**Kick-off: toy quadcopter**

Our customer, a toy importer, supplies discount chains and web shops and wants a four-rotor radio-controlled quadcopter for beginners. It must be cheap. Returns eat the importer's margin, so a family must be able to change a propeller or a leg with a small screwdriver, and the cell without tools. We plan 100,000 a year. A later version hangs a 15 g camera under the same body.

**Flying**
- At least 10 minutes on a charge; allow 26 W mean draw for lively flying.
- Full lift at least 1.5 times the weight at the nominal 3.7 V of a single lithium cell.
- Under 250 g ready to fly, camera included.
- Works with the importer's 2.4 GHz hand controller, out to 100 m.

**Size and ground**
- No more than 380 mm square over the turning propellers, and 165 mm high.
- At least 60 mm clear under the belly, for the camera and for grass.
- Stands on a 15 degree slope.
- Takes a sideways touchdown on one side at 10 g.

**Use**
- Outdoors, in dry weather, on lawns and paths.
- No wires outside, and no moving part of the drive but the propellers within reach of fingers.
- Lights that show from below at dusk.
- The cell charges on the importer's USB lead, which ends in an XT30 connector.
- Leave a way to clip on propeller guards. We'll design the guards afterwards.

**Our side**
We are a plastics moulder with a hand assembly line. Large mouldings under 0.9 mm thick don't fill reliably on our presses. The line has screwdrivers and small presses, and nobody on it should have to set a position by measuring.

Please come back with a layout, the reasons for it, and a plain list of what it meets and what it doesn't.

# The design

**What the flying asks for**

Ten minutes at 26 W takes 26 × 10/60 = 4.3 Wh. A 1.2 Ah cell holds 4.4 Wh and would be flat on landing. I take 1.8 Ah: 3.7 × 1.8 = 6.7 Wh, in a 31 g pouch of 54 × 30 × 9 mm.

I budget 168 g for the craft, so each rotor carries 42 g in a hover and should reach 63 g at 3.7 V. The hardest ground case is the sideways touchdown, which loads one side's legs at their full height.

**Large slow propellers, so a gear**

Cheap means brushed coreless motors. The 8.5 × 20 mm size gives 1.2 mN m at 2 A, at about 35,500 rpm in the craft. Brushless motors would each need a speed controller.

The propellers are 140 mm across on shafts 200 mm apart, which leaves 60 mm between neighbouring discs. I estimate 72 g of lift each at 5,700 rpm on a full cell, and 61 g at 3.7 V.

Direct drive is the simple alternative. With blades of the same shape, the motor can turn about 48 mm. Lift goes with torque over diameter: 72 × (1.2/6.6) × (140/48) = 38 g. Four of those lift 153 g, less than the craft weighs.

A 160 mm propeller would give the same lift at 0.77 times the speed, but it wants a 73-tooth gear 22 mm across, and larger, heavier pods.

A 9-tooth brass pinion on a 56-tooth gear of module 0.3 gives 6.22 to 1. With 88% passed on, 1.2 × 6.22 × 0.88 = 6.6 mN m lasting, and 11 mN m from the motor's 2 mN m peak. A hover at 48 g, the weight I end up with, needs about 6.6 × 48/72 = 4.4 mN m.

**Holding 9.75 mm in every arm**

The mesh works at 9.75 mm between centres, with only 0.075 mm between the pinion's tips and the gear's roots. Bearings moulded into the two shells would depend on how the shells meet. One carrier therefore holds both motor and rotor shaft, so the tool sets the distance and nobody measures it. It is glass-filled nylon, because it grips a warm motor.

The shaft is hardened 420 stainless steel, 1.97 mm thick, in two 2 mm oil-filled bronze bushes 32.6 mm apart between centres. End play is 0.4 mm, between the lower bush and a stub in the pod cover, on which the shaft stands at rest. The gear is acetal, pressed on a knurl. In flight its hub pulls up on the lower bush, and the cover's screws hold the carrier down.

The propeller sits on one or two flats with one cross screw, under a push-in cap. Two propellers are left-handed and two right-handed, marked with one or two pips. With hubs all alike, one of the wrong hand would fit, and the craft could flip at take-off. So the shaft for one pip has a single flat, 0.5 mm from its middle, and the shaft for two pips has two opposite flats at 0.75 mm. The round bore below keeps the shaft central, and the wrong hub is then 0.2 mm too tight.

This costs a second kind of shaft. Each kind has its own press nest, cut to its flats, and its own colour of gear, red for one pip and white for two, so that the line can tell them apart.

**A body that hides its wires**

An open frame would be lighter but leaves leads and gears bare. I use two ABS shells that meet 102 mm above the floor. The arms are hollow, about 24 mm wide, and end in round 43 mm pods. Walls are 0.9 mm, and 1.0 mm in the belly, which carries the melt out to the pods.

Eight screws from below join the shells, and noses on the lower rim line up the upper one. The gear runs under a polypropylene cover. Propeller wash enters by slots in a raised housing over each motor and leaves through the cover's holes, the largest 5.4 mm. A lamp shines through each cover. Each pod has three guard sockets, 7.2 mm wide and 4 mm deep.

**Standing in grass**

Two loop skids stand 119.6 mm apart. A hollow 9 mm tube with a 0.9 mm wall has 23 mm² of section; a solid bar has 64 mm², and would sink in the mould. A 0.75 mm wall would save about 2 g a craft, but the halves are about 127 mm long and wouldn't fill reliably. Each skid is moulded in two polypropylene halves and welded.

An 8 mm peg at each leg, with a 1.1 mm wall, takes the bending, and a screw keeps it in. At 10 g, 190 g pushes sideways with 18.6 N. Shared by two legs, 9.3 N × 81.5 mm over the peg's 36.4 mm³ gives 21 MPa, or 23 with the camera, if the peg's two halves act as one. With four separate legs, the first to touch could take it all: 42 MPa, past polypropylene's yield of about 30. The loop passes part of that on to its other leg.

**Cell, plug and door**

The cell lies in the belly. Fins guide it to its seat, and a soft foam pad fills the 2 mm above it that is left for swelling. The door hooks in at the rear on two tongues and snaps at the front. A raised plate on it will carry the camera.

The craft's XT30 socket is on 90 mm leads, so the pair is joined outside the bay and then stowed behind the cell. A clip takes the pull of the leads.

**Board and leads**

One 44 mm board carries the controller, inertial sensor, radio and four motor switches. The aerial is 31 mm of wire, a quarter wave at 2.4 GHz.

Full throttle takes 4 × 2 = 8 A. The firmware limits each motor to 3.2 A, 12.8 A in all, under a 15 A fuse. Motor and lamp leads run in separate clips in each arm. The switch has a three-pole plug, which cannot enter a lamp's two-pole socket.

**Made 100,000 times**

At this volume, with up to four of a piece in each craft, moulding suits every plastic piece. It asks for even walls, draft and rounded inside corners. The shafts are cut and knurled on a header, drilled, hardened and ground. Motors with their pinions, bushes, connectors, lamps and screws are bought.

**Putting it together, and repair**

1. Weld the skids; press bushes and motors into carriers, and gears onto shafts.
2. Set lamps, switch, carriers and board into the lower shell and plug in the leads.
3. Screw on the upper shell and push the shafts up from below, those with red gears into the pods with one pip.
4. Hold each gear while its propeller goes on, then fit cross screws, caps and pod covers.
5. Fit cell, door and skids.

For a new propeller, the owner pulls the cap and undoes one screw. The stub in the pod cover backs the shaft while the new one is pushed on, and the leaflet tells the owner to keep a finger under the cover. With the shaft down on its stub, a hub that is home still clears the upper bush by 0.4 mm; I put the mouldings' scatter at 0.3 mm. With the stub 0.2 mm lower and the hub's foot 0.4 mm longer, the hub would meet the bush 0.2 mm short of home, and the cross screw's point would have to draw the shaft up. A skid has two screws.

**Check against the memo**

The model that follows doesn't have the stronger drive that the first point asks for. Its release waits for it.

- Lift of 1.5 times the weight: missed. Shells, door and skids at walls we can fill bring my estimate to 190 g, over the 168 g budget. At 3.7 V, 4 × 61 / 190 = 1.28, before a loss of perhaps 5% to wash on the arms. With the camera it is 1.2. With this gear and propeller, the motors have no more to give at 3.7 V. Each rotor needs 1.5 × 190 / 4 / 0.95 = 75 g, or 81 g with the camera, and 0.4 g more for every gram that a stronger drive adds: a stronger motor must be found, and gear and propeller worked out to suit, at a cost in weight and flying time.
- Under 250 g: met by estimate, 190 g, or 205 g with the camera.
- Ten minutes: to be tested. 6.7 Wh at 26 W is 15 minutes, or 12 on 80% of the charge.
- Controller and 100 m range: to be tested.
- 380 mm square, 165 mm high: met, 340 and 148 mm.
- 60 mm under the belly: met, 70 mm below the door's plate.
- 15 degree slope: met against tipping; grip on smooth ground is to be tested. With the centre of mass near the seam, atan(46/102) = 24 degrees fore and aft, the worse direction.
- Touchdown at 10 g: to be tested. The pegs hold by calculation only when both legs share the load and each peg's halves act as one. The weld stops 4.5 mm below the pegs. Free to slide, a peg's halves have only 13 mm³ between them and see 59 MPa, past yield, so they must be joined before release, and the loop's share in a touch on one corner worked out. This, that touch, the weld and the shell's sockets need proof.
- Wires inside, gears covered: met. The nearest moving part lies 2.1 mm behind the cover's 5.4 mm hole, which an 8.6 mm finger probe, for children over three, enters by 1 mm.
- Outdoors on dry lawns and paths: to be tested. That hole lies right under the gear mesh; if grit or grass gets in, it must be moved or screened.
- Lights at dusk: to be tested.
- XT30 charging: not shown. The cell carries the XT30U-F half; the importer must confirm that the lead ends in the other half and charges a single cell.
- Guards: sockets provided; their hold is to be tested.
- Repair: met for skids and cell; to be tested for propellers, since the pod cover's 0.8 mm floor bends under the push and relies on the owner's finger. Scatter leaves it only 0.1 mm to bend, so it must be stiffened under the stub.
- 0.9 mm limit on large mouldings: met by the main walls of shells, door and skid halves. Short collars of 0.85 mm round the lower shell's screw sockets are to be tested, and so is the filling of the propellers, 140 mm long and 0.65 mm thick at the edges of their blades. The skids' weld lips, about 0.75 mm thick, and the 0.8 mm walls at the ends of their screw wells are to be tested too.
- No measuring on the line: met; shoulders, seats and press nests set the positions.
- Only screwdrivers and small presses: missed. The skids need an ultrasonic welder, the board and leads soldering, and the lamps and switch glue; the line must get all three, or we buy that work in.
- Cheap: not costed.

One danger is left: a propeller of the wrong hand can flip the craft at take-off. The flats are there to keep it off, but whether a hard push still forces a soft hub onto the wrong shaft is to be tested. If it does, the flats must differ by more.

design.py (build123d, millimetres) builds the pieces and their assembly, and ends with product, the parts list, where each made piece names the folder of its shop programs. Its other words: bodies: what moves as one, the first standing still; joins: how the copies of a body hold; joints: a tree, each at 0 in the pose drawn; holds_by: the pair that keeps a setting, or hand, or load; stops: copies that meet at the end of a range; couples: gears, screws, belts and cables; cables: drawn only; order: each copy with the way it comes from, and how far; show: about six seconds of the product at work; yearly: how many are made in a year; spec: the ratings, loads, sizes and flows of such a product; turn: leaves its place by turning; drives: what moves each axis; balances: it walks, flies, swims or balances. Part 1 of 2:

FILE: design.py
"""Toy quadcopter: two moulded shells, four geared brushed drives, two loop skids. The nose points to -y."""

import math
from functools import cache

from build123d import *


# Layout. Heights count from the seam between the shells, except on the skids, where they count from the floor.
SEAM = 102
SPACING = 200
ARM = SPACING / math.sqrt(2)
ARM_ANGLES = (-45, 45, 135, 225)  # front left, rear left, rear right, front right, as the craft flies
PROP_ANGLES = (45, 55, -55, -45)
WALL, BELLY_WALL = 0.9, 1  # the belly leads the melt out to the pods
DRAFT = 1
CORNER_R, FOOT_R = 0.5, 0.3  # inside corners between walls, and at the feet of ribs behind a face that shows
RIB_D, CRUSH = 0.6, 0.13  # crush ribs in the press fits, and how far they stand into their mate

# Hull: guide curves, one value every STEP from the centre
STEP = 12
CREST = (24.4, 24, 22.5, 21, 19.5, 17.3, 15, 13, 11.2, 9.6, 8.8, 8.6)  # height along an arm
KEEL = (28.3, 28.3, 28, 26.3, 22.8, 19, 15.5, 13, 11.4, 10.8, 10.6, 10.5)  # depth along an arm
NOSE = (47.5, 48, 51, 58.5, 68, 77.5, 88, 100, 112)  # outline of nose and tail
FLANK = (42, 44, 50, 59, 68, 77.5, 88, 100, 112)  # outline of the sides
FULLNESS, SEAM_LEAN = 0.35, 0.07  # 0 is an elliptic section; the lean gives the draft at the seam
FLARE, FLARE_RUN = 2.5, 4  # the arm widens into its pod
RIM_END = 82  # where the arm ends inside its pod

# Pod
POD_R, POD_SHOULDER, POD_TOP, POD_LINE, POD_BOTTOM = 21.6, 10.9, 13, -9, -11.4
DECK = POD_BOTTOM + WALL
DISC_R = 15
SLEEVE_D, SLEEVE_TOP = 8.85, 24
HOUSING_X, HOUSING_L, HOUSING_W, HOUSING_TOP = -14.5, 17, 13, 14
GUARD_ANGLES, GUARD_W, GUARD_TOP = (0, 90, -90), 7, -7.4
VENT_D, VENT_R, VENT_ANGLES = 8, 12.5, (42, -42, 121, -121)  # in the deck
INLET_W, INLET_L, INLET_XS = 1.6, 8, (-11.4, -14.2, -17, -19.8)  # the propeller's wash enters over the motor and leaves through the cover
DISC_INLET_L, DISC_INLET_R, DISC_INLET_ANGLES = 6, 9.8, (0, 35, -35, 70, -70, 105, -105)
PIP_D, PIP_H, PIP_PITCH = 1.6, 0.4, 3  # one pip marks the A propellers and their pods, two the B ones
COVER_R, COVER_FLAT, COVER_BOTTOM, COVER_RIBS = 18.3, 11.5, -16.4, 36
COVER_SCREWS = ((2, 12.9), (2, -12.9))
COVER_PILOTS = (3.5, 4.4)  # unequal, so that the cover fits one way only
COVER_NOTCH_D, COVER_NOTCH_Y = 5, 19
COVER_SEAT, COVER_WALL = POD_BOTTOM - 1.2, 0.8
COVER_HOLES = ((6.5, 3.6), (-8.5, 5.4))  # place along the arm, diameter
LAMP_X, LAMP_D, LAMP_SEAT = 14.3, 3, -8.9

# Screw bosses, for 1.7 x 6 tapping screws
SCREW_D, SCREW_L, PILOT_D, CLEAR_D, BOSS_D, WELL_D = 1.7, 6, 1.35, 1.9, 3.8, 4
ARM_SCREW, ARM_WELL_D = 108, 6.6
BODY_JOINT = 5.5  # the towers over the legs rise past the seam, which keeps the upper shell's bosses short
SPIGOT, SPIGOT_SEAT, SHELL_SEAT, PILOT_L = -1.2, 4.2, -2.5, 8
TOWER_TOP, TOWER_HEAD_D, BODY_TOWER_D = -0.2, 5.9, 6.1
TAB_PLACES, TAB_TOP = (0, 28, -28, 59, -59), 1.8
CLIP_X, CLIP_Y, CLIP_W, CLIP_TOP, CLIP_FLOOR = 88, 5.5, 2.5, -2, -6

# Battery bay and door
BELLY, BELLY_R = -29.8, 150
BAY_L, BAY_W, BAY_ROOF = 56, 42, -14.7
FRAME_L, FRAME_W, FRAME_LEAN = 59.6, 48, 20
DOOR_L, DOOR_GAP, DOOR_T = 58.4, 0.2, 1
PLATE_L, PLATE_W, PLATE_BOTTOM = 21, 24, -31.7
DOOR_SLOTS = ((-20, 0, 3.6, 21), (18, 0, 2.4, 21), (23.5, 0, 2.4, 21), (0, 16, 22, 1.4))  # x, y, length, width
LEDGE, TONGUE_X, TONGUE_W = -27.6, 11, 6
LATCH_W, LATCH_T, LATCH_TOP, BARB = 14, 1.2, -19.5, 0.8  # opens with about 6 N
CELL_L, CELL_W, CELL_T, CELL_Y = 54, 30, 9, -1.2  # 903052 pouch cell with its protection board
CATCH = LEDGE + 0.2  # underside of barb and tongues
PAD_L, PAD_W, PAD_T, CELL_ROOM = 25, 6, 3, 2  # foam over the cell holds it and leaves it room to swell
CELL_Z = BAY_ROOF - CELL_ROOM - CELL_T
CELL_PLAY, FENCE_T, FENCE_H, RAMP_X, RAMP_FOOT, RAMP_TOP = 0.3, 1.1, 5.5, 25, -26.2, -21.2  # fences beside the cell, and ramps that lead it in
FENCE_END, FENCE_L = 22.5, 6  # the fences stop short of the ramps
BEARER_XS, BEARER_L = (12, 15.5, 25.6), 27  # ribs of the door under the cell's flat face
POWER_SIZE, POWER_GRIP, POWER_PITCH, POWER_LEAD_D = (20, 5.2, 10.2), 6.5, 5, 1.8  # mated XT30U pair, stowed on edge behind the cell
POWER_X, POWER_Y, POWER_Z = -3, 17.95, -20
PIGTAIL_X, PIGTAIL_HOLE, GRIP_Y, GRIP_Z = 10.6, (11, 4.8), 13.3, -9.5  # the socket drops end first through the bay's roof, and a clip takes the pull of its leads
PIGTAIL_WINDOW = 10  # the tongue's opening beside that hole is wide enough to pass the socket too
SWITCH_Y, SWITCH_Z, SWITCH_L, SWITCH_W, SWITCH_H, SWITCH_TRAVEL = 31.5, -22.7, 8.6, 3.7, 3.6, 2  # SS12D00

# Flight board
BOARD_SIZE, BOARD_T, BOARD_Z, BOARD_HOLE_D = 44, 1, -4, 2
BOARD_HOLES = tuple((x, y) for x in (19, -19) for y in (-19, 19))
CORNERS = ((1, -1), (1, 1), (-1, 1), (-1, -1))  # in the order of the arms
MOTOR_SOCKETS = tuple((16.6 * x, 12 * y, 90 * x) for x, y in CORNERS)  # x, y, angle
SMALL_SOCKETS = tuple((18.9 * x, 4.2 * y, 90 * x) for x, y in CORNERS)  # for the lamps
SWITCH_SOCKET = (10.1, 18.9, 180)
PLUS_PAD, MINUS_PAD, PAD_HOLE, ANTENNA_AT = (-7.2, 18.6), (-12, 18.6), 1.6, (1.5, -19.8)
ANTENNA_L, ANTENNA_RISE, ANTENNA_D = 31, 10, 0.4  # a quarter wave at 2.4 GHz
MOTOR_PLUG = dict(size=(5.9, 5, 9.4), poles=2, pitch=2.5, hole=1.2, shift=-0.75, head=4.6, peg=(-1.34, 1.3))  # Molex Nano-Fit
SMALL_PLUG = dict(size=(4.25, 3.2, 4.2), poles=2, pitch=1.25, hole=0.5, shift=0.45, head=1.5)  # Molex PicoBlade
SWITCH_PLUG = dict(SMALL_PLUG, size=(5.5, 3.2, 4.2), poles=3)  # too wide for a lamp's socket; its middle pole is empty, so a lamp's plug closes no circuit in its place

# Drive
MODULE, PINION_TEETH, GEAR_TEETH, SHIFT, BACKLASH = 0.3, 9, 56, 0.4, 0.06
CENTRES = MODULE * (PINION_TEETH + GEAR_TEETH) / 2
MOTOR_D, MOTOR_L, MOTOR_SHAFT_D, MOTOR_SHAFT_L = 8.5, 20, 1, 3.8  # 8520 coreless motor
PINION_Z, PINION_W = -14.1, 3
GEAR_Z, GEAR_W, GEAR_HUB_D, GEAR_BORE, GEAR_WEB_D = -13.9, 2, 4.6, 1.9, 13.8
SHAFT_D, SHAFT_BOTTOM, SHAFT_TOP, SHAFT_CHAMFER, KNURL_L = 1.97, -14.9, 43.5, 0.3, 3
FLATS, FLAT_Z = {-1: (0.5,), 1: (0.75, -0.75)}, 37  # drive the propeller and line up the cross holes; each hand has its own, so that neither propeller fits the other's shaft
BUSH_BORE, BUSH_D, BUSH_L, BUSH_PROUD, BUSH_SEAT = 2, 4, 3, 0.1, 3.95  # oil-impregnated bush, 2 x 4 x 3
END_PLAY, HUB_GAP = 0.4, 0.6  # the shaft plays between the lower bush and the cover's stub; the hub stays clear of the upper bush, so that a spare one goes home
TOWER_D, TOWER_FOOT_D, MOTOR_SEAT, MOTOR_GRIP, MOTOR_SLEEVE_D, MOTOR_SLEEVE_TOP = 5.9, 6.55, 8.47, 2, 10.7, -0.5
SLEEVE_SLOT_W, SLEEVE_SLOT_Z = 3.6, -7.5  # three slots bare the can to the air
CROSS_Z, CROSS_D, CROSS_L, CROSS_SEAT, CROSS_HOLE, CROSS_PILOT = 41.6, 1.2, 6, 2.6, 1.25, 1

# Propeller
HUB_D, HUB_FOOT_D, HUB_BOTTOM, HUB_TOP, HUB_WEB, HUB_WELL_D, HUB_LINE = 12.2, 11.2, 23.3, 40.2, 36, 10.2, 31.5
HUB_BORE, HUB_CRUSH, HUB_ROOF = 1.98, 0.05, 0.8  # three ribs grip the shaft over the bore's whole length
BLADE = (  # radius, width in plan, pitch angle, thickness, height of the chord's middle
    (4.4, 6, 48, 1.8, 35.8), (9, 10, 38, 1.5, 36), (15, 15, 30, 1.3, 36.3), (25, 18.5, 24.5, 1.15, 36.6), (34, 19.5, 20.5, 1.05, 36.9),
    (43.5, 19, 17.5, 0.95, 37.2), (52, 17, 15.5, 0.9, 37.6), (59, 14, 14, 0.85, 38), (65.5, 9.5, 13, 0.8, 38.3), (70, 3.4, 12.5, 0.75, 38.7))
BLADE_EDGE, CAMBER = 0.65, 0.08
CAP_D, CAP_H, CAP_SKIRT, CAP_BORE = 13.4, 5.7, 3, 8.4

# Skids
TRACK, TOE_IN = 119.6, 3
SKID_D, SKID_WALL, SKID_HALF, SKID_CORNER = 9, 0.9, 59, 13
BOW_R, BOW_Z = 235, 7  # the legs bow outward on this radius
RING_Y, RING_Z, RING_STEP, SPLAY = 51.5, 61, 0.25, 11  # the step in each leg, where its flare begins
ROOT_Z, ROOT_R, KNEE = 81.5, 8.6, 3  # the flare's top; over the last KNEE the middle surface stands upright
FLARE_ROWS = ((66.5, 5.15), (72, 5.9), (77, 7.05), (ROOT_Z, ROOT_R))  # height, radius
LUG_Y, LUG_D, LUG_H, LUG_FLOOR, LUG_WELL_D = 10.4, 5.8, 4.5, 1.5, 3.6
PEG_D, PEG_H, PEG_WALL, PEG_PLAY = 8, 7, 1.1, 0.2  # the peg takes the leg's bending, and the screw only keeps it in
PEG_SLOT, LUG_SLOT = 0.8, 0.6  # the front sockets locate the skids; the rear ones and the screw holes are longer by this, for the scatter of shrinkage
PEG_VENT_W, PEG_VENT_L, PEG_VENT_FLAT = 1.8, 4, 2.4  # a hole in each peg's end vents the skid, and keeps each half's gate clear of the weld
LIP_H, LIP_T, LIP_BITE = 1.3, 0.7, 0.1  # shear joint of the weld: the lip bites 0.1 at the mouth and 0.2 further in
PAD_RISE, PAD_LEAN = 10.5, 10  # the pads under the arms that the legs stand on
SOCKET_D, SOCKET_DEPTH, GUSSET_END = PEG_D + PEG_PLAY, PEG_H + 0.3, 2.6  # gussets tie each socket to its pad's wall


def polar(radius, angle):
    return radius * math.cos(math.radians(angle)), radius * math.sin(math.radians(angle))


def bow(z):
    """How far a skid's middle surface lies inboard at the height z."""
    return math.sqrt(BOW_R**2 - (z - BOW_Z) ** 2) - BOW_R


def leg_centre(z):
    """The middle of a skid's flare at the height z."""
    return Vector(bow(min(z, ROOT_Z - KNEE)), RING_Y - (z - RING_Z) * math.tan(math.radians(SPLAY)), z)


HULL = Pos(0, 0, SEAM)
ARMS = [Rot(0, 0, angle) for angle in ARM_ANGLES]
PODS = [arm * Pos(ARM, 0, 0) for arm in ARMS]
SKIDS = [Location((TRACK / 2, 0, -SEAM), (0, 0, TOE_IN)), Location((-TRACK / 2, 0, -SEAM), (0, 0, 180 - TOE_IN))]
ROOT = leg_centre(ROOT_Z)
LEG_ENDS = [Location((ROOT.X, end * ROOT.Y, ROOT_Z), (0, 0, 90 + 90 * end)) for end in (-1, 1)]  # +y toward the skid's middle
PADS = [skid * end for skid in SKIDS for end in LEG_ENDS]
PAD_SLOTS = [PEG_SLOT if pad.position.Y > 0 else 0 for pad in PADS]
GUARD_SOCKETS = [Rot(0, 0, angle) * Pos(POD_R - 0.2, 0) for angle in GUARD_ANGLES]
ARM_SCREWS = tuple((*polar(ARM_SCREW, angle), 0) for angle in ARM_ANGLES)
BODY_SCREWS = tuple((pad.position.X, pad.position.Y, BODY_JOINT) for pad in PADS)  # reached through the legs' sockets
SHELL_SCREWS = ARM_SCREWS + BODY_SCREWS


# ---------------------------------------------------------------- features used by several pieces

def peg(d0, d1, z0, z1, mode=Mode.ADD):
    """A round boss or hole at each current location, d0 across at z0 and d1 at z1."""
    base = Plane.XY.offset(z0)
    add(Solid.make_cylinder(d0 / 2, z1 - z0, base) if d0 == d1 else Solid.make_cone(d0 / 2, d1 / 2, z1 - z0, base), mode=mode)


def far_edge(solid, z, radius):
    """The solid with the edge of its end at z rounded."""
    with BuildPart(mode=Mode.PRIVATE) as part:
        add(solid)
        if radius:
            fillet(part.faces().sort_by(lambda face: abs(face.center().Z - z))[0].edges(), radius)
    return part.part


def post(d0, d1, z0, z1, edge=0, slot=0):
    """A round boss or well, d0 across at z0 and d1 at z1, with its far edge rounded; a slot draws it out along y."""
    half = profile((0, z0), (d0 / 2, z0), (d1 / 2, z1), (0, z1)).face()
    return far_edge(slotted(half, slot) if slot else Solid.revolve(half, 360, Axis.Z), z1, edge)


def slotted(half, slot):
    """Half a section in x and z, carried round a slot of this length along y."""
    with BuildPart(mode=Mode.PRIVATE) as part:
        with PolarLocations(0, 2):
            add([Solid.revolve(half, 180, Axis.Z).moved(Pos(0, slot / 2)), Solid.extrude(half.moved(Pos(0, -slot / 2)), (0, slot, 0))])
    return part.part


def rooted(room, features, radius, where=lambda edge: True):
    """Takes ribs, walls or bosses out of a room, and rounds the corners at their feet."""
    add(features, mode=Mode.SUBTRACT)
    fillet(room.edges(Select.NEW).filter_by(where), radius)


def block(length, width, z0, z1, draft=0, corner=0, edge=0):
    """A block of this size at z0 that narrows toward z1 by its draft, with the radii of its corners and of its far edge."""
    sections = []
    for z, inset in ((z0, 0), (z1, abs(z1 - z0) * math.tan(math.radians(draft)))):
        with BuildSketch(Plane.XY.offset(z)) as section:
            if corner:
                RectangleRounded(length - 2 * inset, width - 2 * inset, corner - inset)
            else:
                Rectangle(length - 2 * inset, width - 2 * inset)
        sections.append(section.sketch.face().outer_wire())
    solid = Solid.make_loft(sections, ruled=True)
    return far_edge(solid, z1, edge) if edge else solid


def crush_ribs(mate_d, side, count, length, crush=CRUSH):
    """Ribs up from each current location, in a bore (1) or on a spigot (-1), with a lead-in at their top."""
    with PolarLocations(mate_d / 2 + side * (RIB_D / 2 - crush), count):
        peg(RIB_D, RIB_D - 0.05, 0, length - 0.6)
        peg(RIB_D - 0.05, RIB_D - 0.4, length - 0.6, length)


def pips(count):
    """A row of pips along y at each current location."""
    with GridLocations(0, PIP_PITCH, 1, count):
        peg(PIP_D + 0.4, PIP_D - 0.2, -PIP_H, PIP_H)


def profile(*points, plane=Plane.XZ):
    """A closed outline of lines; a point in a list of its own is the middle of an arc."""
    with BuildSketch(plane) as sketch:
        with BuildLine():
            for before, here, after in zip(points[-1:] + points, points, points[1:] + points[:1]):
                if isinstance(here, list):
                    ThreePointArc(before, here[0], after)
                elif not isinstance(after, list):
                    Line(here, after)
        make_face()
    return sketch.sketch


# ---------------------------------------------------------------- hull

def fair(guide, distance):
    """The smooth curve that follows a guide, at this distance from the centre."""
    k, f = divmod(abs(distance) / STEP, 1)
    weights = ((1 - f) ** 3, 3 * f**3 - 6 * f**2 + 4, -3 * f**3 + 3 * f**2 + 3 * f + 1, f**3)
    return sum(w * guide[min(abs(int(k) + i - 1), len(guide) - 1)] for i, w in enumerate(weights)) / 6


def rim(outline, x):
    """How far the seam lies from the centre line, at x along one side of the hull."""
    return fair(outline, x) + FLARE * math.exp(min(abs(x) - SPACING / 2 + POD_R, 8) / FLARE_RUN)


def rise(guide, outline, x, y):
    """The hull's height over the seam: that of the guide on the arm's middle, falling to nothing at the outline."""
    out = ((y * y - x * x) / (rim(outline, x) ** 2 - x * x)) ** 2
    left = 1 - (1 - FULLNESS) * out - FULLNESS * out * out
    return fair(guide, math.hypot(x, y)) * (math.sqrt(left + SEAM_LEAN**2) - SEAM_LEAN) / (math.hypot(1, SEAM_LEAN) - SEAM_LEAN)


def hull_section(guide, outline, along, wall):
    """Points from the arm's middle down to the seam, a share along the arm, set in by the wall."""
    tip = (RIM_END + rim(outline, RIM_END)) / 2
    crest, edge = Vector(along * tip, along * tip), Vector(along * RIM_END, rim(outline, along * RIM_END))
    points, count, h = [], 16, 1e-4
    for k in range(count + 1):
        x, y, _ = crest + (edge - crest) * (math.sin(1.4 * k / count) / math.sin(1.4))
        slope_x = (rise(guide, outline, x + h, y) - rise(guide, outline, x - h, y)) / (2 * h)
        slope_y = (rise(guide, outline, x, y + h) - rise(guide, outline, x, y - h)) / (2 * h)
        if k == 0:
            slope_x = slope_y = (slope_x + slope_y) / 2
        points.append(Vector(x, y, rise(guide, outline, x, y)) + Vector(slope_x, slope_y, -1).normalized() * wall)
    if along == 1:
        points = [p - Vector(1, 1) * ((p.X + p.Y) / 2 - tip) for p in points]
    drop = points[-1].Z
    return [p - Vector(0, 0, drop * (k / count) ** 4) for k, p in enumerate(points)]


@cache
def hull(side, wall=0):
    """Body and arms above (1) or below (-1) the seam; with a wall, the room inside them. One arm is lofted, then mirrored."""
    guide, count, sections = CREST if side > 0 else KEEL, 30, []
    for k in range(count + 1):
        nose, flank = (hull_section(guide, outline, k / count, wall) for outline in (NOSE, FLANK))
        halves = [(p.X, p.Y, side * p.Z) for p in nose[::-1]], [(p.Y, p.X, side * p.Z) for p in flank]
        sections.append(Wire([Edge.make_spline(half, parameters=list(range(len(half)))) for half in halves]))
    chord = Edge.make_line(halves[0][0], halves[1][-1])
    sheets = [*Shell.make_loft(sections).faces(), Face(Wire([*sections[-1].edges(), chord]))]
    for plane in (Plane.YZ, Plane.XZ):
        sheets += [sheet.mirror(plane) for sheet in sheets]
    seam = Face(Wire(Shell(sheets).edges().filter_by(lambda edge: abs((edge @ 0.5).Z) < 1e-3)))
    return Solid(Shell([*sheets, seam])).fix()


def off_seam(edge):
    return abs((edge @ 0.5).Z) > 0.01


def housing(inset):
    """The raised housing over a motor's leads."""
    with BuildPart() as part:
        with BuildSketch(Plane.XY.offset(4 - inset)):
            with Locations((HOUSING_X, 0)):
                SlotOverall(HOUSING_L + 1 - 2 * inset, HOUSING_W + 1 - 2 * inset)
        extrude(amount=HOUSING_TOP - 4, taper=3)
        fillet(part.edges().group_by(Axis.Z)[-1], 1.4 - inset)
    return part.part


# ---------------------------------------------------------------- upper shell

@cache
def upper_skin():
    outline = profile((0, 0), (POD_R, 0), (POD_R - 0.3, 3.5), [(19.5, 8.1)], (DISC_R + 0.1, POD_SHOULDER), (DISC_R - 0.1, POD_TOP - 0.5), (DISC_R - 0.6, POD_TOP),
                      (SLEEVE_D / 2 + 0.12, POD_TOP), (SLEEVE_D / 2, SLEEVE_TOP), (0, SLEEVE_TOP))
    with BuildPart() as pod:
        revolve(outline)
        circles = pod.edges().filter_by(GeomType.CIRCLE)  # the feet of disc and sleeve
        fillet([circles.filter_by_position(Axis.Z, z - 0.1, z + 0.1).sort_by(SortBy.RADIUS)[0] for z in (POD_SHOULDER, POD_TOP)], CORNER_R)
        add(housing(0))
        with Locations(*((x, 0) for x in INLET_XS)):
            add(block(INLET_W, INLET_L, HOUSING_TOP + 0.1, HOUSING_TOP - 1.5, 3, 0.6), mode=Mode.SUBTRACT)
        with Locations(*(Rot(0, 0, angle) * Pos(DISC_INLET_R, 0) for angle in DISC_INLET_ANGLES)):
            add(block(DISC_INLET_L, INLET_W, POD_TOP + 0.1, POD_TOP - 1.5, 3, 0.6), mode=Mode.SUBTRACT)
    with BuildPart() as skin:
        add(hull(1))
        with Locations(*PODS):
            add(pod.part)
        fillet(skin.edges(Select.NEW).filter_by(off_seam), CORNER_R)
        for k, place in enumerate(PODS):
            with Locations(place * Pos(0.6 - CENTRES, 0, HOUSING_TOP)):
                pips(1 + k % 2)
    return skin.part


def spigot():
    """The end of a screw boss, which enters its tower in the lower shell."""
    outline = profile((PILOT_D / 2, 0), (BOSS_D / 2, 0), (BOSS_D / 2, SPIGOT + 0.3), (BOSS_D / 2 - 0.3, SPIGOT), (PILOT_D / 2, SPIGOT))
    return Solid.revolve(outline.face(), 360, Axis.Z)


@cache
def upper_room():
    bore, under = SLEEVE_D / 2 - WALL, POD_TOP - WALL
    outline = profile((0, 0), (POD_R - WALL, 0), (POD_R - WALL - 0.3, 3.4), [(18.8, 7.5)], (DISC_R - 0.8, POD_SHOULDER - 0.75), (DISC_R - 1.1, under),
                      (bore + 0.5, under), (bore + 0.12, under + 0.5), (bore, SLEEVE_TOP - 2), (TOWER_D / 2 + 0.1, SLEEVE_TOP - 1), (TOWER_D / 2 + 0.08, SLEEVE_TOP), (0, SLEEVE_TOP))
    with BuildPart() as pod:
        revolve(outline)
        fillet(pod.edges().filter_by(GeomType.CIRCLE).filter_by_position(Axis.Z, under, under).sort_by(SortBy.RADIUS)[-1], CORNER_R)
        add(housing(WALL))
        with Locations((-CENTRES + 0.6, 0)):  # rib that holds the motor down
            rooted(pod, post(1.15, 1, HOUSING_TOP, DECK + MOTOR_L + 0.25, slot=4), FOOT_R)
    with BuildPart() as room:
        add(hull(1, WALL))
        with Locations(*(Location(place, (0, 0, math.degrees(math.atan2(place[1], place[0])) + 90)) for place in SHELL_SCREWS)):
            rooted(room, post(BOSS_D, BOSS_D + 0.44, 0, CREST[0]), CORNER_R, off_seam)
        with Locations(*PODS):
            add(pod.part)
        with Locations(*SHELL_SCREWS):
            peg(PILOT_D, PILOT_D - 0.15, 0, PILOT_L)
        with Locations(*BODY_SCREWS):
            add(spigot(), mode=Mode.SUBTRACT)
    return room.part


def make_upper_shell():
    with BuildPart() as shell:
        add(upper_skin())
        add(upper_room(), mode=Mode.SUBTRACT)
        with Locations(*ARM_SCREWS):
            add(spigot())
    return shell.part


# ---------------------------------------------------------------- lower shell

def belly(inset=0):
    """The cylinder on which door and door frame lie."""
    return Solid.make_cylinder(BELLY_R - inset, 100, Plane((0, -50, BELLY + BELLY_R), x_dir=(0, 0, 1), z_dir=(0, 1, 0)))


def over_seat(z):
    """What lies above a leg's seat at this height. The seat falls to both sides by the skid's draft."""
    reach = 2 * ROOT_R
    fall = reach * math.tan(math.radians(DRAFT))
    return Solid.extrude(profile((-reach, z - fall), (0, z), (reach, z - fall), (reach, z + reach), (-reach, z + reach), plane=Plane.XZ.offset(reach)).face(), (0, 2 * reach, 0))


def pad_d(z):
    """A pad's diameter at the height z over the leg's seat."""
    return 2 * (ROOT_R + z * math.tan(math.radians(PAD_LEAN)))


def leg_pad():
    """The seat of a leg under an arm, with the boss for its screw."""
    with BuildPart() as pad:
        peg(pad_d(-1), pad_d(PAD_RISE), -1, PAD_RISE)
        with Locations((0, LUG_Y)):
            peg(LUG_D, LUG_D + 0.6, -1, PAD_RISE)
        add(over_seat(0), mode=Mode.INTERSECT)
    return pad.part


def leg_socket(slot):
    """The hole for a leg's peg, with its lead-in, and the pilot for the leg's screw."""
    with BuildPart() as socket:
        add(post(SOCKET_D + 0.15, SOCKET_D, 0, SOCKET_DEPTH, CORNER_R, slot))
        add(post(SOCKET_D + 1.6, SOCKET_D, -0.3, 0.5, 0, slot))
        with Locations((0, LUG_Y)):
            peg(PILOT_D + 0.05, PILOT_D - 0.05, -0.3, SCREW_L + 1 - WALL)
    return socket.part


def gussets():
    """Four ribs round a leg's socket, which fall toward the pad's wall."""
    inner, outer = SOCKET_D / 2, pad_d(GUSSET_END) / 2 - WALL
    with BuildPart() as ribs:
        for angle in (0, 90):
            with Locations(Rot(0, 0, angle)):
                add(block(2 * outer + 1.5, 1.05, 0, PEG_H, 0.6))
        revolve(profile((inner, PEG_H), (2 * outer - inner, 2 * GUSSET_END - PEG_H), (2 * outer - inner, PEG_H + 1), (inner, PEG_H + 1)), mode=Mode.SUBTRACT)
    return ribs.part


@cache
def pad_hollow(slot):
    """The hollow behind a leg's seat, round its socket and gussets."""
    top, outside, turn = PAD_RISE + WALL, SOCKET_D + 2 * WALL, Rot(0, 0, 45)
    with BuildPart() as hollow:
        add(post(pad_d(top) - 2 * WALL, pad_d(WALL) - 2 * WALL, top, WALL, CORNER_R).moved(turn))
        socket = post(outside + 0.3, outside, 0, SOCKET_DEPTH + WALL, WALL, slot)
        rooted(hollow, socket if slot else socket.moved(turn), CORNER_R)
        rooted(hollow, gussets(), FOOT_R)
    return hollow.part


def rim_tabs():
    """Ribs on the lower shell's wall whose noses line up the upper shell's rim."""
    with BuildPart() as tab:
        sections = [profile((-3, -grow), (-start, -grow), (-start, grow), (-3, grow), plane=Plane.XY.offset(z)) for z, start, grow in ((-18, 0.6, 0.62), (0, 0.6, 0.47))]
        loft(sections)
    with BuildPart() as nose:
        sections = [profile((-3, -grow), (-start, -grow), (-start, grow), (-3, grow), plane=Plane.XY.offset(z)) for z, start, grow in ((0, WALL + 0.15, 0.47), (TAB_TOP, WALL + 0.75, 0.45))]
        loft(sections)
    places = []
    for turn, outline in ((0, NOSE), (90, FLANK), (180, NOSE), (270, FLANK)):
        for x in TAB_PLACES:
            slope = (rim(outline, x + 0.01) - rim(outline, x - 0.01)) / 0.02
            places.append(Rot(0, 0, turn) * Location((x, rim(outline, x), 0), (0, 0, 90 + math.degrees(math.atan(slope)))))
    return tab.part, nose.part, places


def body_wells():
    with BuildPart() as wells:
        with Locations(*BODY_SCREWS):
            add(post(WELL_D + 0.6, WELL_D, ROOT_Z + PEG_H - SEAM - BODY_JOINT, SHELL_SEAT, FOOT_R))
            peg(CLEAR_D, CLEAR_D, SHELL_SEAT, SPIGOT)
    return wells.part


def ramp(side):
    """A fin from the bay's front (-1) or rear wall (1) whose sloping edge leads the cell to its seat."""
    wall, cell = side * (BAY_W / 2 + 0.3), CELL_Y + side * (CELL_W / 2 + CELL_PLAY + 0.2)
    with BuildPart() as fin:
        extrude(profile((wall, BAY_ROOF), (wall, RAMP_FOOT), (cell + side * 0.1, RAMP_TOP), (cell, BAY_ROOF), plane=Plane.YZ), FENCE_T, both=True)
        add(block(FENCE_T + 0.15, 2 * BAY_W, BAY_ROOF, RAMP_FOOT, 0.6), mode=Mode.INTERSECT)
    return fin.part


@cache
def lower_skin():
    outline = profile((0, 0), (POD_R, 0), [(POD_R - 0.25, -4.6)], (POD_R - 0.85, POD_LINE), (POD_R - 1.2, POD_LINE), (POD_R - 1.6, POD_BOTTOM + 1), (POD_R - 2.6, POD_BOTTOM), (0, POD_BOTTOM))
    with BuildPart() as pod:
        revolve(outline)
    with BuildPart() as holes:  # in the pod's deck: pilots for carrier and cover, the lamp's seat, vents, and the sockets for the guard
        peg(TOWER_FOOT_D + 0.3, TOWER_FOOT_D + 0.3, POD_BOTTOM, DECK)
        with Locations((-CENTRES, 0)):
            peg(MOTOR_SLEEVE_D + 0.3, MOTOR_SLEEVE_D + 0.3, POD_BOTTOM, DECK)
        with Locations((-CENTRES / 2, 0)):
            add(block(CENTRES, 3.6, POD_BOTTOM, DECK))
        for place, d in zip(COVER_SCREWS, COVER_PILOTS):
            with Locations(place):
                peg(d + 0.2, d + 0.2, POD_BOTTOM, DECK)
        with Locations(*(polar(VENT_R, angle) for angle in VENT_ANGLES)):
            peg(VENT_D, VENT_D, POD_BOTTOM, DECK)
        with Locations((LAMP_X, 0)):
            peg(LAMP_D + 0.14, LAMP_D + 0.08, POD_BOTTOM, LAMP_SEAT)
        with Locations(*GUARD_SOCKETS):
            add(block(4.4, GUARD_W + 0.2, POD_BOTTOM - 1, GUARD_TOP, DRAFT, CORNER_R, FOOT_R))
    with BuildPart() as frame:
        with BuildSketch(Plane.XY.offset(BELLY - 0.2)):
            RectangleRounded(FRAME_L, FRAME_W, 4)
        extrude(amount=9, taper=-FRAME_LEAN)
        add(belly(), mode=Mode.INTERSECT)
        fillet(frame.faces().filter_by(GeomType.CYLINDER).sort_by(SortBy.AREA)[-1].edges(), 1)
    with BuildPart() as rebate:
        add(block(DOOR_L + 2 * DOOR_GAP, BAY_W, BELLY - 1, BAY_ROOF, 0, 2))
        add(belly(DOOR_T), mode=Mode.SUBTRACT)
    with BuildPart() as bay:
        add(block(BAY_L, BAY_W, BELLY - 1, BAY_ROOF, DRAFT, 2, CORNER_R))
        fence = CELL_W / 2 + CELL_PLAY + FENCE_T / 2
        with Locations((RAMP_X, 0), (-RAMP_X, 0)):
            rooted(bay, [ramp(1), ramp(-1)], FOOT_R)
        with Locations((0, CELL_Y + fence)):  # the rear fence also parts the cell from its plug
            rooted(bay, block(2 * FENCE_END, FENCE_T, BAY_ROOF + 0.1, BAY_ROOF - FENCE_H, DRAFT, 0.5), FOOT_R)
        with Locations(*((x * (FENCE_END - FENCE_L / 2), CELL_Y - fence) for x in (1, -1))):
            rooted(bay, block(FENCE_L, FENCE_T, BAY_ROOF + 0.1, BAY_ROOF - FENCE_H, DRAFT, 0.5), FOOT_R)
        add(rebate.part)
        with Locations((14, CELL_Y), (-14, CELL_Y)):  # windows that leave bridges over the cell
            add(block(21, CELL_W - 3, BAY_ROOF, BAY_ROOF + WALL, 0, 3))
        with Locations((PIGTAIL_X, POWER_Y)):
            add(block(*PIGTAIL_HOLE, BAY_ROOF, BAY_ROOF + WALL, 0, CORNER_R))
    with BuildPart() as skin:
        add(hull(-1))
        with Locations(*PODS):
            add(pod.part)
        add([frame.part, *(leg_pad().moved(place) for place in PADS)])
        with Locations(*BODY_SCREWS):
            peg(BODY_TOWER_D, TOWER_HEAD_D, -BODY_JOINT, TOWER_TOP)
            peg(SPIGOT_SEAT, SPIGOT_SEAT, SPIGOT, TOWER_TOP, Mode.SUBTRACT)
        add(bay.part, mode=Mode.SUBTRACT)
        with Locations(*PODS):
            add(holes.part, mode=Mode.SUBTRACT)
        add([leg_socket(slot).moved(place) for place, slot in zip(PADS, PAD_SLOTS)], mode=Mode.SUBTRACT)
        with Locations(*ARM_SCREWS):
            add(post(ARM_WELL_D + 0.8, WELL_D, -13.5, SHELL_SEAT, FOOT_R), mode=Mode.SUBTRACT)
            peg(CLEAR_D, CLEAR_D, SHELL_SEAT, SPIGOT, Mode.SUBTRACT)
        add(body_wells(), mode=Mode.SUBTRACT)
        with Locations((0, SWITCH_Y)):  # slot for the switch's knob
            add(block(SWITCH_TRAVEL + 2.6, 2.4, BELLY, SWITCH_Z, DRAFT), mode=Mode.SUBTRACT)
    return skin.part


@cache
def lower_room():
    outline = profile((0, 0), (POD_R - WALL, 0), [(POD_R - WALL - 0.4, -4.8)], (POD_R - 2.7, DECK), (0, DECK))
    roof, floor = BAY_ROOF + WALL, BELLY - 1
    with BuildPart() as pod:
        revolve(outline)
        fillet(pod.edges().group_by(Axis.Z)[0], 2 * CORNER_R)
        with Locations((LAMP_X, 0)):  # collar of the lamp's seat
            rooted(pod, post(LAMP_D + 2.1, LAMP_D + 2, POD_BOTTOM, LAMP_SEAT), FOOT_R)
        with Locations(*GUARD_SOCKETS):
            rooted(pod, block(4.4 + 2 * WALL, GUARD_W + 0.2 + 2 * WALL, POD_BOTTOM - 1, GUARD_TOP + WALL, DRAFT, CORNER_R + WALL, 0.6), FOOT_R)
    with BuildPart() as clip:  # rib across an arm, with a clip for each pair of leads
        with Locations((CLIP_X, 0)):
            add(block(1.15, 32, -15, CLIP_TOP, 0.5))
        with Locations((CLIP_X, CLIP_Y), (CLIP_X, -CLIP_Y)):
            add(block(3, CLIP_W, CLIP_TOP, CLIP_FLOOR, DRAFT), mode=Mode.SUBTRACT)
    with BuildPart() as grip:  # takes the pull of the battery socket's leads
        with Locations(((PLUS_PAD[0] + MINUS_PAD[0]) / 2, GRIP_Y)):
            add(block(10, 1.2, BAY_ROOF, GRIP_Z + 2, DRAFT, 0.5))
        with Locations((PLUS_PAD[0], GRIP_Y), (MINUS_PAD[0], GRIP_Y)):
            add(block(POWER_LEAD_D - 0.1, 2, GRIP_Z + 2, GRIP_Z - POWER_LEAD_D / 2, DRAFT), mode=Mode.SUBTRACT)
    with BuildPart() as catches:  # openings whose floors the door's tongues and latch bear on
        for x, width in ((PIGTAIL_X, PIGTAIL_WINDOW), (-TONGUE_X, TONGUE_W + 1)):
            with Locations((x, BAY_W / 2 + 0.4)):
                add(block(width, 3.4, LEDGE, roof + 0.5, -3))
        with Locations((0, -BAY_W / 2 - 0.2)):
            add(block(LATCH_W + 1, 3, LEDGE, roof + 0.5, -3))
    tab, _, places = rim_tabs()
    with BuildPart() as room:
        add(hull(-1, BELLY_WALL))
        rooted(room, block(BAY_L + 2 * WALL, BAY_W + 2 * WALL, floor, roof, DRAFT, 2 + WALL, CORNER_R + WALL), CORNER_R)  # walls and roof of the bay
        rooted(room, grip.part, FOOT_R)
        with Locations(*BOARD_HOLES):  # the board's posts
            rooted(room, post(BOSS_D + 0.25, BOSS_D, BAY_ROOF, BOARD_Z), CORNER_R)
            peg(PILOT_D, PILOT_D, BOARD_Z - PILOT_L, BOARD_Z)
        with Locations((0, SWITCH_Y)):  # the switch's pocket
            rooted(room, block(SWITCH_L + 2.5, SWITCH_W + 2.5, floor + 2, SWITCH_Z + 3, DRAFT, 1.2), FOOT_R)
            add(block(SWITCH_L + 0.1, SWITCH_W + 0.1, SWITCH_Z, SWITCH_Z + 3, -DRAFT))
        with Locations(*ARMS):
            rooted(room, clip.part, FOOT_R, lambda edge: edge.length > 3)
        with Locations(*places):
            rooted(room, tab, FOOT_R, off_seam)
        with Locations(*(arm * Pos(ARM_SCREW, 0) * Rot(0, 0, 90) for arm in ARMS)):  # towers round the screw wells
            rooted(room, post(ARM_WELL_D + 0.8 + 2 * WALL, TOWER_HEAD_D, -13.5, SHELL_SEAT), CORNER_R)
            peg(TOWER_HEAD_D, TOWER_HEAD_D, SHELL_SEAT, TOWER_TOP, Mode.SUBTRACT)
            peg(SPIGOT_SEAT, SPIGOT_SEAT, SPIGOT, TOWER_TOP)
        with Locations(*PADS):  # behind the legs' seats: the screws' bosses, the sockets and their gussets
            rooted(room, post(BOSS_D + 0.3, BOSS_D, 0, SCREW_L + 1).moved(Pos(0, LUG_Y)), FOOT_R)
            peg(pad_d(0) - 3 * WALL, pad_d(PAD_RISE) - 2.2 * WALL, 0, PAD_RISE, Mode.SUBTRACT)
        add([pad_hollow(slot).moved(place) for place, slot in zip(PADS, PAD_SLOTS)])
        with Locations(*BODY_SCREWS):
            rooted(room, post(WELL_D + 0.7 + 2 * WALL, BODY_TOWER_D, ROOT_Z + PEG_H - SEAM - BODY_JOINT, -BODY_JOINT), CORNER_R, off_seam)
        with Locations(*PODS):
            add(pod.part)
        add(catches.part)
    return room.part


def make_lower_shell():
    _, nose, places = rim_tabs()
    with BuildPart() as shell:
        add(lower_skin())
        add(lower_room(), mode=Mode.SUBTRACT)
        with Locations(*places):
            add(nose)
    return shell.part


# ---------------------------------------------------------------- battery door and pod cover

LATCH_ROOT, LATCH_BOW = CELL_Y - CELL_W / 2 - CELL_PLAY, LATCH_T + 0.55


def latch_outline():
    """The door's U-shaped spring in y and z: inner leg, bow, and outer leg with barb and thumb tab."""
    edge, middle, top = -BAY_W / 2 + DOOR_GAP, LATCH_ROOT - 0.25 - LATCH_BOW, LATCH_TOP - LATCH_BOW
    gap = LATCH_BOW - LATCH_T
    return ((LATCH_ROOT, BELLY + 0.5), (middle + LATCH_BOW, top), [(middle, LATCH_TOP)], (middle - LATCH_BOW, top), (edge + 0.3, CATCH + 2.8), (edge - DOOR_GAP - BARB, CATCH + 0.5),
            (edge - DOOR_GAP - BARB, CATCH), (edge + 0.1, CATCH), (edge + 0.1, BELLY - 1), (edge + 0.1 + LATCH_T, BELLY - 1), (middle - gap, top), [(middle, LATCH_TOP - LATCH_T)],
            (middle + gap, top), (LATCH_ROOT - LATCH_T - 0.1, BELLY + 0.5))


def catch(outline, width):
    """A latch or tongue from its outline in y and z. Its sides lean in by 3 degrees, where the mould shuts on itself."""
    with BuildPart() as part:
        extrude(profile(*outline, plane=Plane.YZ), width, both=True)
        add(block(width, 2 * BAY_W, BELLY - 2, LATCH_TOP + 1, 3), mode=Mode.INTERSECT)
    return part.part


def make_battery_door():
    width, rear = BAY_W - 2 * DOOR_GAP, BAY_W / 2 - DOOR_GAP
    latch = latch_outline()
    tongue = ((rear - 1.3, BELLY + 1), (rear, BELLY + 1), (rear, CATCH), (rear + 1.5, CATCH), (rear + 1.5, CATCH + 0.65), (rear + 1, CATCH + 1), (rear - 1.2, CATCH + 1))
    with BuildPart() as ribs:  # carry the cell and its plug
        with Locations(*((side * x, CELL_Y) for x in BEARER_XS for side in (1, -1))):
            add(block(FENCE_T, BEARER_L, BELLY, CELL_Z, DRAFT, 0.5))
        with Locations((0, POWER_Y)):
            add(block(14, FENCE_T, BELLY, POWER_Z - POWER_SIZE[2] / 2, DRAFT, 0.5))
        add(belly(DOOR_T / 2), mode=Mode.INTERSECT)
    with BuildPart() as door:
        add(block(DOOR_L, width, BELLY - 1, BELLY + 5, 0, 1.9))
        add(belly(), mode=Mode.INTERSECT)
        add(belly(DOOR_T), mode=Mode.SUBTRACT)
        with BuildPart(mode=Mode.PRIVATE) as plate:  # the raised plate on which the other version carries its camera
            add(block(PLATE_L + 1, PLATE_W + 1, BELLY + 0.8, PLATE_BOTTOM, 12, 3, 0.8))
        for feature, radius in ((plate.part, CORNER_R), (ribs.part, FOOT_R)):
            add(feature)
            fillet(door.edges(Select.NEW), radius)
        add(block(PLATE_L - 0.6, PLATE_W - 0.6, BELLY + 2, PLATE_BOTTOM + WALL, 12, 2.2, CORNER_R), mode=Mode.SUBTRACT)
        for x, y, length, wide in DOOR_SLOTS:
            with Locations((x, y)):
                add(block(length, wide, BELLY - 1, BELLY + 5, 0, 0.5), mode=Mode.SUBTRACT)
        with Locations((0, -rear)):
            add(block(LATCH_W + 2.4, 2 * (rear + latch[-1][0]), BELLY - 1, BELLY + 5), mode=Mode.SUBTRACT)
        add([catch(latch, LATCH_W), *(catch(tongue, TONGUE_W).moved(Pos(x, 0)) for x in (TONGUE_X, -TONGUE_X))])
        inner_feet = door.edges(Select.NEW).filter_by(lambda edge: LATCH_ROOT - 0.2 < (edge @ 0.5).Y < rear - 1)
        fillet(inner_feet, CORNER_R)
    return door.part


@cache
def cover_skin():
    top, low = POD_BOTTOM, COVER_BOTTOM
    rib = profile((COVER_FLAT + 0.9, low + 0.6), (COVER_FLAT + 1.1, low + 0.05), [(15.3, low + 1.25)], (17.1, low + 2.75), (16.9, low + 3.3), [(15, low + 1.85)])
    with BuildPart() as skin:
        revolve(profile((0, top), (COVER_R, top), (COVER_R - 0.05, top - 0.7), (COVER_R - 0.4, top - 1.2), [(15.2, low + 1.55)], (COVER_FLAT, low), (0, low)))
        with PolarLocations(0, COVER_RIBS, 180 / COVER_RIBS):
            add(Solid.extrude(rib.face().moved(Pos(0, -WALL / 2)), (0, WALL, 0)))
        with Locations(*COVER_SCREWS):
            peg(WELL_D - 0.25, WELL_D - 0.4, low - 1, COVER_SEAT, Mode.SUBTRACT)
            peg(CLEAR_D, CLEAR_D, COVER_SEAT, top, Mode.SUBTRACT)
        for x, d in COVER_HOLES:
            with Locations((x, 0)):
                peg(d, d, low, low + COVER_WALL, Mode.SUBTRACT)
        with Locations((LAMP_X + 0.1, 0)):  # the lamp shines through this notch
            add(block(4.8, 4.8, low - 1, top - 0.2, DRAFT, 1), mode=Mode.SUBTRACT)
        with Locations((0, COVER_NOTCH_Y), (0, -COVER_NOTCH_Y)):  # under the side sockets for the guard
            peg(COVER_NOTCH_D + 0.3, COVER_NOTCH_D, low, top, Mode.SUBTRACT)
    return skin.part


@cache
def cover_room():
    top, low = POD_BOTTOM, COVER_BOTTOM
    with BuildPart() as room:
        revolve(profile((0, top), (COVER_R - COVER_WALL, top), (COVER_R - 1.1, top - 0.7), [(14.8, low + 2.25)], (COVER_FLAT - 0.1, low + COVER_WALL), (0, low + COVER_WALL)))
        with Locations(*COVER_SCREWS):
            peg(WELL_D + 1.65, WELL_D + 1.4, low, top, Mode.SUBTRACT)
        peg(3, 2, low + COVER_WALL, SHAFT_BOTTOM - END_PLAY / 2, Mode.SUBTRACT)  # backs the shaft while a spare propeller is pushed on
    return room.part


def make_pod_cover():
    with BuildPart() as cover:
        add(cover_skin())
        add(cover_room(), mode=Mode.SUBTRACT)
        for place, d in zip(COVER_SCREWS, COVER_PILOTS):  # pilots that enter the pod's deck
            with Locations(place):
                peg(d, d - 0.1, POD_BOTTOM, DECK - 0.2)
                peg(CLEAR_D, CLEAR_D, POD_BOTTOM, DECK, Mode.SUBTRACT)
    return cover.part


# ---------------------------------------------------------------- drive

def teeth(count, shift, backlash):
    """An involute outline of 20 degrees, with a tooth on +x."""
    pitch = MODULE * count / 2
    base, tip, root = pitch * math.cos(math.radians(20)), pitch + MODULE * (1 + shift), pitch - MODULE * (1.25 - shift)

    def half_angle(radius):
        involute = [math.tan(a) - a for a in (math.radians(20), math.acos(min(base / radius, 1)))]
        thickness = MODULE * (math.pi / 2 + 2 * shift * math.tan(math.radians(20))) - backlash
        return math.degrees(thickness / (2 * pitch) + involute[0] - involute[1])

    points, middle = [], (max(root, base) + tip) / 2
    for k in range(count):
        for side, radii in ((-1, (root, middle, tip)), (1, (tip, middle, root))):
            a, b, c = (polar(r, 360 * k / count + side * half_angle(r)) for r in radii)
            points += [a, [b], c]
    return profile(*points, plane=Plane.XY)


GEAR_HUB = (SHAFT_BOTTOM - GEAR_Z, POD_BOTTOM - BUSH_PROUD - END_PLAY / 2 - GEAR_Z)


def spur_gear():
    with BuildPart() as gear:
        extrude(teeth(GEAR_TEETH, -SHIFT, BACKLASH), GEAR_W)
        peg(GEAR_WEB_D, GEAR_WEB_D - 0.4, 0, 0.55, Mode.SUBTRACT)
        peg(GEAR_WEB_D - 0.4, GEAR_WEB_D, GEAR_W - 0.55, GEAR_W, Mode.SUBTRACT)
        with PolarLocations((GEAR_HUB_D + GEAR_WEB_D) / 4, 6):
            peg(2.6, 2.6, 0, GEAR_W, Mode.SUBTRACT)
        peg(GEAR_HUB_D, GEAR_HUB_D, *GEAR_HUB)
        peg(GEAR_BORE, GEAR_BORE, *GEAR_HUB, Mode.SUBTRACT)
        peg(GEAR_BORE, GEAR_BORE + 0.6, GEAR_HUB[1] - 0.3, GEAR_HUB[1], Mode.SUBTRACT)
    return gear.part


def make_spur_gear_a():
    return spur_gear()


def make_spur_gear_b():
    """The same moulding in another colour, which shows the hand of its shaft."""
    return spur_gear()


def make_rotor_shaft(hand):
    """Knurled over KNURL_L at the gear's end."""
    with BuildPart() as shaft:
        peg(SHAFT_D, SHAFT_D, SHAFT_BOTTOM, SHAFT_TOP)
        chamfer(shaft.edges().filter_by(GeomType.CIRCLE), SHAFT_CHAMFER)
        with Locations(*((0, y + math.copysign(SHAFT_D / 2, y)) for y in FLATS[hand])):
            add(block(2 * SHAFT_D, SHAFT_D, FLAT_Z, SHAFT_TOP), mode=Mode.SUBTRACT)
        with Locations(Location((0, 0, CROSS_Z), (90, 0, 0))):
            peg(CROSS_HOLE, CROSS_HOLE, -SHAFT_D, SHAFT_D, Mode.SUBTRACT)
    return shaft.part


def make_rotor_shaft_a():
    return make_rotor_shaft(-1)


def make_rotor_shaft_b():
    return make_rotor_shaft(1)


TOWER_WAIST = (POD_BOTTOM + SLEEVE_TOP) / 2


def make_drive_carrier():
    seat, mouth, ledge, boss_top = BUSH_L - BUSH_PROUD, BUSH_SEAT / 2 + 0.03, BUSH_D / 2 - 0.3, COVER_SEAT + SCREW_L + 0.6
    bore = profile((0, POD_BOTTOM), (mouth + 0.2, POD_BOTTOM), (mouth, POD_BOTTOM + 0.35), (BUSH_SEAT / 2, POD_BOTTOM + seat), (ledge, POD_BOTTOM + seat), (ledge - 0.15, TOWER_WAIST),
                   (ledge, SLEEVE_TOP - seat), (BUSH_SEAT / 2, SLEEVE_TOP - seat), (mouth, SLEEVE_TOP - 0.3), (mouth + 0.08, SLEEVE_TOP), (0, SLEEVE_TOP))
    with BuildPart() as carrier:
        with BuildSketch(Plane.XY.offset(DECK)):
            for x, y in COVER_SCREWS:
                with Locations((x / 2, y / 2)):
                    SlotCenterToCenter(math.hypot(x, y), BOSS_D + 1.8, math.degrees(math.atan2(y, x)))
            with Locations((-CENTRES / 2, 0)):
                Rectangle(CENTRES, 4)
        extrude(amount=1)
        peg(TOWER_FOOT_D - 0.2, TOWER_FOOT_D, POD_BOTTOM, DECK)
        peg(TOWER_FOOT_D, TOWER_D, DECK, SLEEVE_TOP)
        with Locations((-CENTRES / 2, 0)):  # web that keeps the centre distance
            add(block(CENTRES - 4, 1.2, DECK, MOTOR_SLEEVE_TOP - 1, 0.6))
            add(block(CENTRES - 4, 3, DECK, POD_BOTTOM, DRAFT))
        with Locations(*COVER_SCREWS):
            peg(BOSS_D + 0.15, BOSS_D, DECK, boss_top)
            peg(PILOT_D - 0.05, PILOT_D + 0.05, DECK, boss_top, Mode.SUBTRACT)
        with Locations((-CENTRES, 0)):
            peg(MOTOR_SLEEVE_D - 0.2, MOTOR_SLEEVE_D, POD_BOTTOM, DECK)
            peg(MOTOR_SLEEVE_D, MOTOR_SLEEVE_D - 0.2, DECK, MOTOR_SLEEVE_TOP)
            peg(MOTOR_SEAT, MOTOR_SEAT, DECK, DECK + MOTOR_GRIP, Mode.SUBTRACT)  # a straight land grips the can, and the bore above it guides
            peg(MOTOR_D + 0.01, MOTOR_D + 0.18, DECK + MOTOR_GRIP, MOTOR_SLEEVE_TOP, Mode.SUBTRACT)
            peg(5.5, 5.4, POD_BOTTOM, DECK, Mode.SUBTRACT)
            with PolarLocations(MOTOR_D / 2, 3, 60):
                add(block(4, SLEEVE_SLOT_W, MOTOR_SLEEVE_TOP, SLEEVE_SLOT_Z, 2), mode=Mode.SUBTRACT)
        revolve(bore, mode=Mode.SUBTRACT)
        with Locations((-CENTRES, 0, DECK)):
            crush_ribs(MOTOR_D, 1, 3, MOTOR_SLEEVE_TOP - DECK - 0.3)
        with Locations((0, 0, SLEEVE_TOP - seat), Location((0, 0, POD_BOTTOM + seat), (180, 0, 0))):
            crush_ribs(BUSH_D, 1, 3, seat - 0.4)
    return carrier.part


# ---------------------------------------------------------------- propeller

def camber_point(row, hand, u, lift=0):
    """A point of a blade's section, from the trailing (u = -1) to the leading edge (1), lifted off the camber line."""
    radius, width, pitch, _, height = row
    y = u * width / 2
    return Vector(radius, hand * y, height + y * math.tan(math.radians(pitch)) + CAMBER * width * (1 - u * u) + lift / math.cos(math.radians(pitch)))


def blade(hand):
    sections = []
    for row in BLADE:
        upper, lower = ([camber_point(row, hand, u, side * (BLADE_EDGE if u else row[3]) / 2) for u in (-1, 0, 1)] for side in (1, -1))
        sections.append(Wire([Edge.make_three_point_arc(*upper), Edge.make_line(upper[2], lower[2]), Edge.make_three_point_arc(*lower[::-1]), Edge.make_line(lower[0], upper[0])]))
    return Solid.make_loft(sections)


def make_propeller(hand):
    """hand 1 lifts when it turns anticlockwise, seen from above."""
    boss, head, foot = 2, CROSS_SEAT + 0.3, SLEEVE_TOP + BUSH_PROUD + HUB_GAP
    skirt = profile((0, HUB_BOTTOM), (HUB_FOOT_D / 2 - 0.75, HUB_BOTTOM), (HUB_FOOT_D / 2 - 0.88, HUB_WEB), (boss + 0.13, HUB_WEB), (boss, foot), (0, foot))
    with BuildPart() as bore:  # its flats have a lead-in, and the shaft's end seats on its roof
        revolve(profile((0, foot), (HUB_BORE / 2 + 0.4, foot), (HUB_BORE / 2 + 0.2, foot + 0.3), (HUB_BORE / 2, SHAFT_TOP), (0, SHAFT_TOP)))
        for y in FLATS[hand]:
            side, flat = math.copysign(1, y), abs(y) + 0.02
            outline = ((flat + 0.5, FLAT_Z + 0.2), (flat + 0.05, FLAT_Z + 1), (flat, SHAFT_TOP), (flat + 0.5, SHAFT_TOP))
            extrude(profile(*((side * out, z) for out, z in outline), plane=Plane.YZ), HUB_BORE, both=True, mode=Mode.SUBTRACT)
    with BuildPart() as propeller:
        peg(HUB_FOOT_D, HUB_D - 0.6, HUB_BOTTOM, HUB_LINE)
        peg(HUB_D - 0.35, HUB_D, HUB_LINE, HUB_TOP)
        with PolarLocations(0, 2):
            add(blade(hand))
            with Locations(camber_point(BLADE[3], hand, 0, BLADE[3][3] / 2)), Locations(Rot(hand * BLADE[3][2], 0, 0) * Rot(0, 0, 90)):
                pips(1 if hand < 0 else 2)
        revolve(skirt, mode=Mode.SUBTRACT)
        peg(HUB_WELL_D - 0.04, HUB_WELL_D + 0.04, HUB_WEB + WALL, HUB_TOP, Mode.SUBTRACT)
        peg(2 * head + 0.16, 2 * head, HUB_WEB + WALL, SHAFT_TOP)
        peg(HUB_BORE + 2.4, HUB_BORE + 1.4, SHAFT_TOP, SHAFT_TOP + HUB_ROOF)
        with Locations((0, CROSS_SEAT + 1)):  # flat under the cross screw's head
            add(block(2 * head, 2, SHAFT_TOP, HUB_TOP, 0.6), mode=Mode.SUBTRACT)
        add(bore.part, mode=Mode.SUBTRACT)
        with Locations(Pos(0, 0, SHAFT_TOP) * Rot(180, 0, -90)):
            crush_ribs(SHAFT_D, 1, 3, SHAFT_TOP - foot - 0.4, HUB_CRUSH)
        with Locations(Location((0, 0, CROSS_Z), (90, 0, 0))):
            peg(CROSS_PILOT, CROSS_PILOT, -2 * head, 2 * head, Mode.SUBTRACT)
    return propeller.part


def make_propeller_a():
    return make_propeller(-1)


def make_propeller_b():
    return make_propeller(1)


def make_propeller_cap():
    out, skirt, bore = CAP_D / 2, HUB_WELL_D / 2 + 0.03, CAP_BORE / 2
    with BuildPart() as cap:
        with BuildSketch(Plane.XZ):
            with BuildLine():
                Spline((out, 0), (5.3, 4.1), (0, CAP_H), tangents=((-0.03, 1), (-1, 0)))
                Line((0, CAP_H), (0, CAP_H - 1.1))
                ThreePointArc((0, CAP_H - 1.1), (2.2, CAP_H - 1.35), (bore - 0.1, CAP_H - 2.3))
                Polyline((bore - 0.1, CAP_H - 2.3), (bore, -CAP_SKIRT), (skirt - 0.25, -CAP_SKIRT), (skirt, 0.5 - CAP_SKIRT), (skirt, 0), (out, 0))
            make_face()
        revolve()
        with Locations(Rot(180, 0, 0)):
            crush_ribs(HUB_WELL_D + 0.04, -1, 3, CAP_SKIRT - 0.6)
    return cap.part


# ---------------------------------------------------------------- skids

def station(centre, along):
    """A plane across a skid, with x outboard and y in the skid's middle surface."""
    across = along.cross(Vector(bow(centre.Z) + BOW_R, 0, centre.Z - BOW_Z))
    return Plane(centre, x_dir=across.cross(along), z_dir=along)


@cache
def skid_stations():
    """Planes across the loop, from the front leg's ring to the rear one's."""
    foot, splay, count = SKID_D / 2, math.tan(math.radians(SPLAY)), 60
    with BuildLine() as side:
        leg = Spline((RING_Y, RING_Z), (SKID_HALF, foot + SKID_CORNER), tangents=((splay, -1), (0, -1)))
        TangentArc(leg @ 1, (SKID_HALF - SKID_CORNER, foot), tangent=(0, -1))
        Line((SKID_HALF - SKID_CORNER, foot), (0, foot))
    half = [side.wire() @ (2 * k / count) for k in range(count // 2 + 1)]
    points = [(bow(p.Y), -p.X, p.Y) for p in half] + [(bow(p.Y), p.X, p.Y) for p in half[-2::-1]]
    lean = (RING_Z - BOW_Z) / (bow(RING_Z) + BOW_R)
    path = Edge.make_spline(points, [Vector(lean, -splay, -1).normalized(), Vector(-lean, -splay, 1).normalized()])
    return [station(path @ (k / count), path % (k / count)) for k in range(count + 1)]


def flare_stations(wall):
    """Planes and radii up the rear leg's flare, which turn from square to the leg to level; with a wall, those of its hollow."""
    ring = skid_stations()[-1]
    rows = [(ring, SKID_D / 2 - wall if wall else SKID_D / 2 + RING_STEP)]
    for z, radius in FLARE_ROWS:
        share = (ROOT_Z - z) / (ROOT_Z - RING_Z)
        rows.append((station(leg_centre(z), (ring.z_dir * share + Vector(0, 0, 1 - share)).normalized()), radius - wall * (1.25 - 0.2 * share)))
    return rows


def inboard(offset=0):
    """All that lies inboard of a skid's middle surface, or of one further out by the offset."""
    low, knee, high, far = -30, ROOT_Z - KNEE, 2 * ROOT_Z, -60
    outline = profile((bow(low) + offset, low), [(offset, BOW_Z)], (ROOT.X + offset, knee), (ROOT.X + offset, high), (far, high), (far, low), plane=Plane.XZ.offset(150))
    return Solid.extrude(outline.face(), (0, 300, 0))
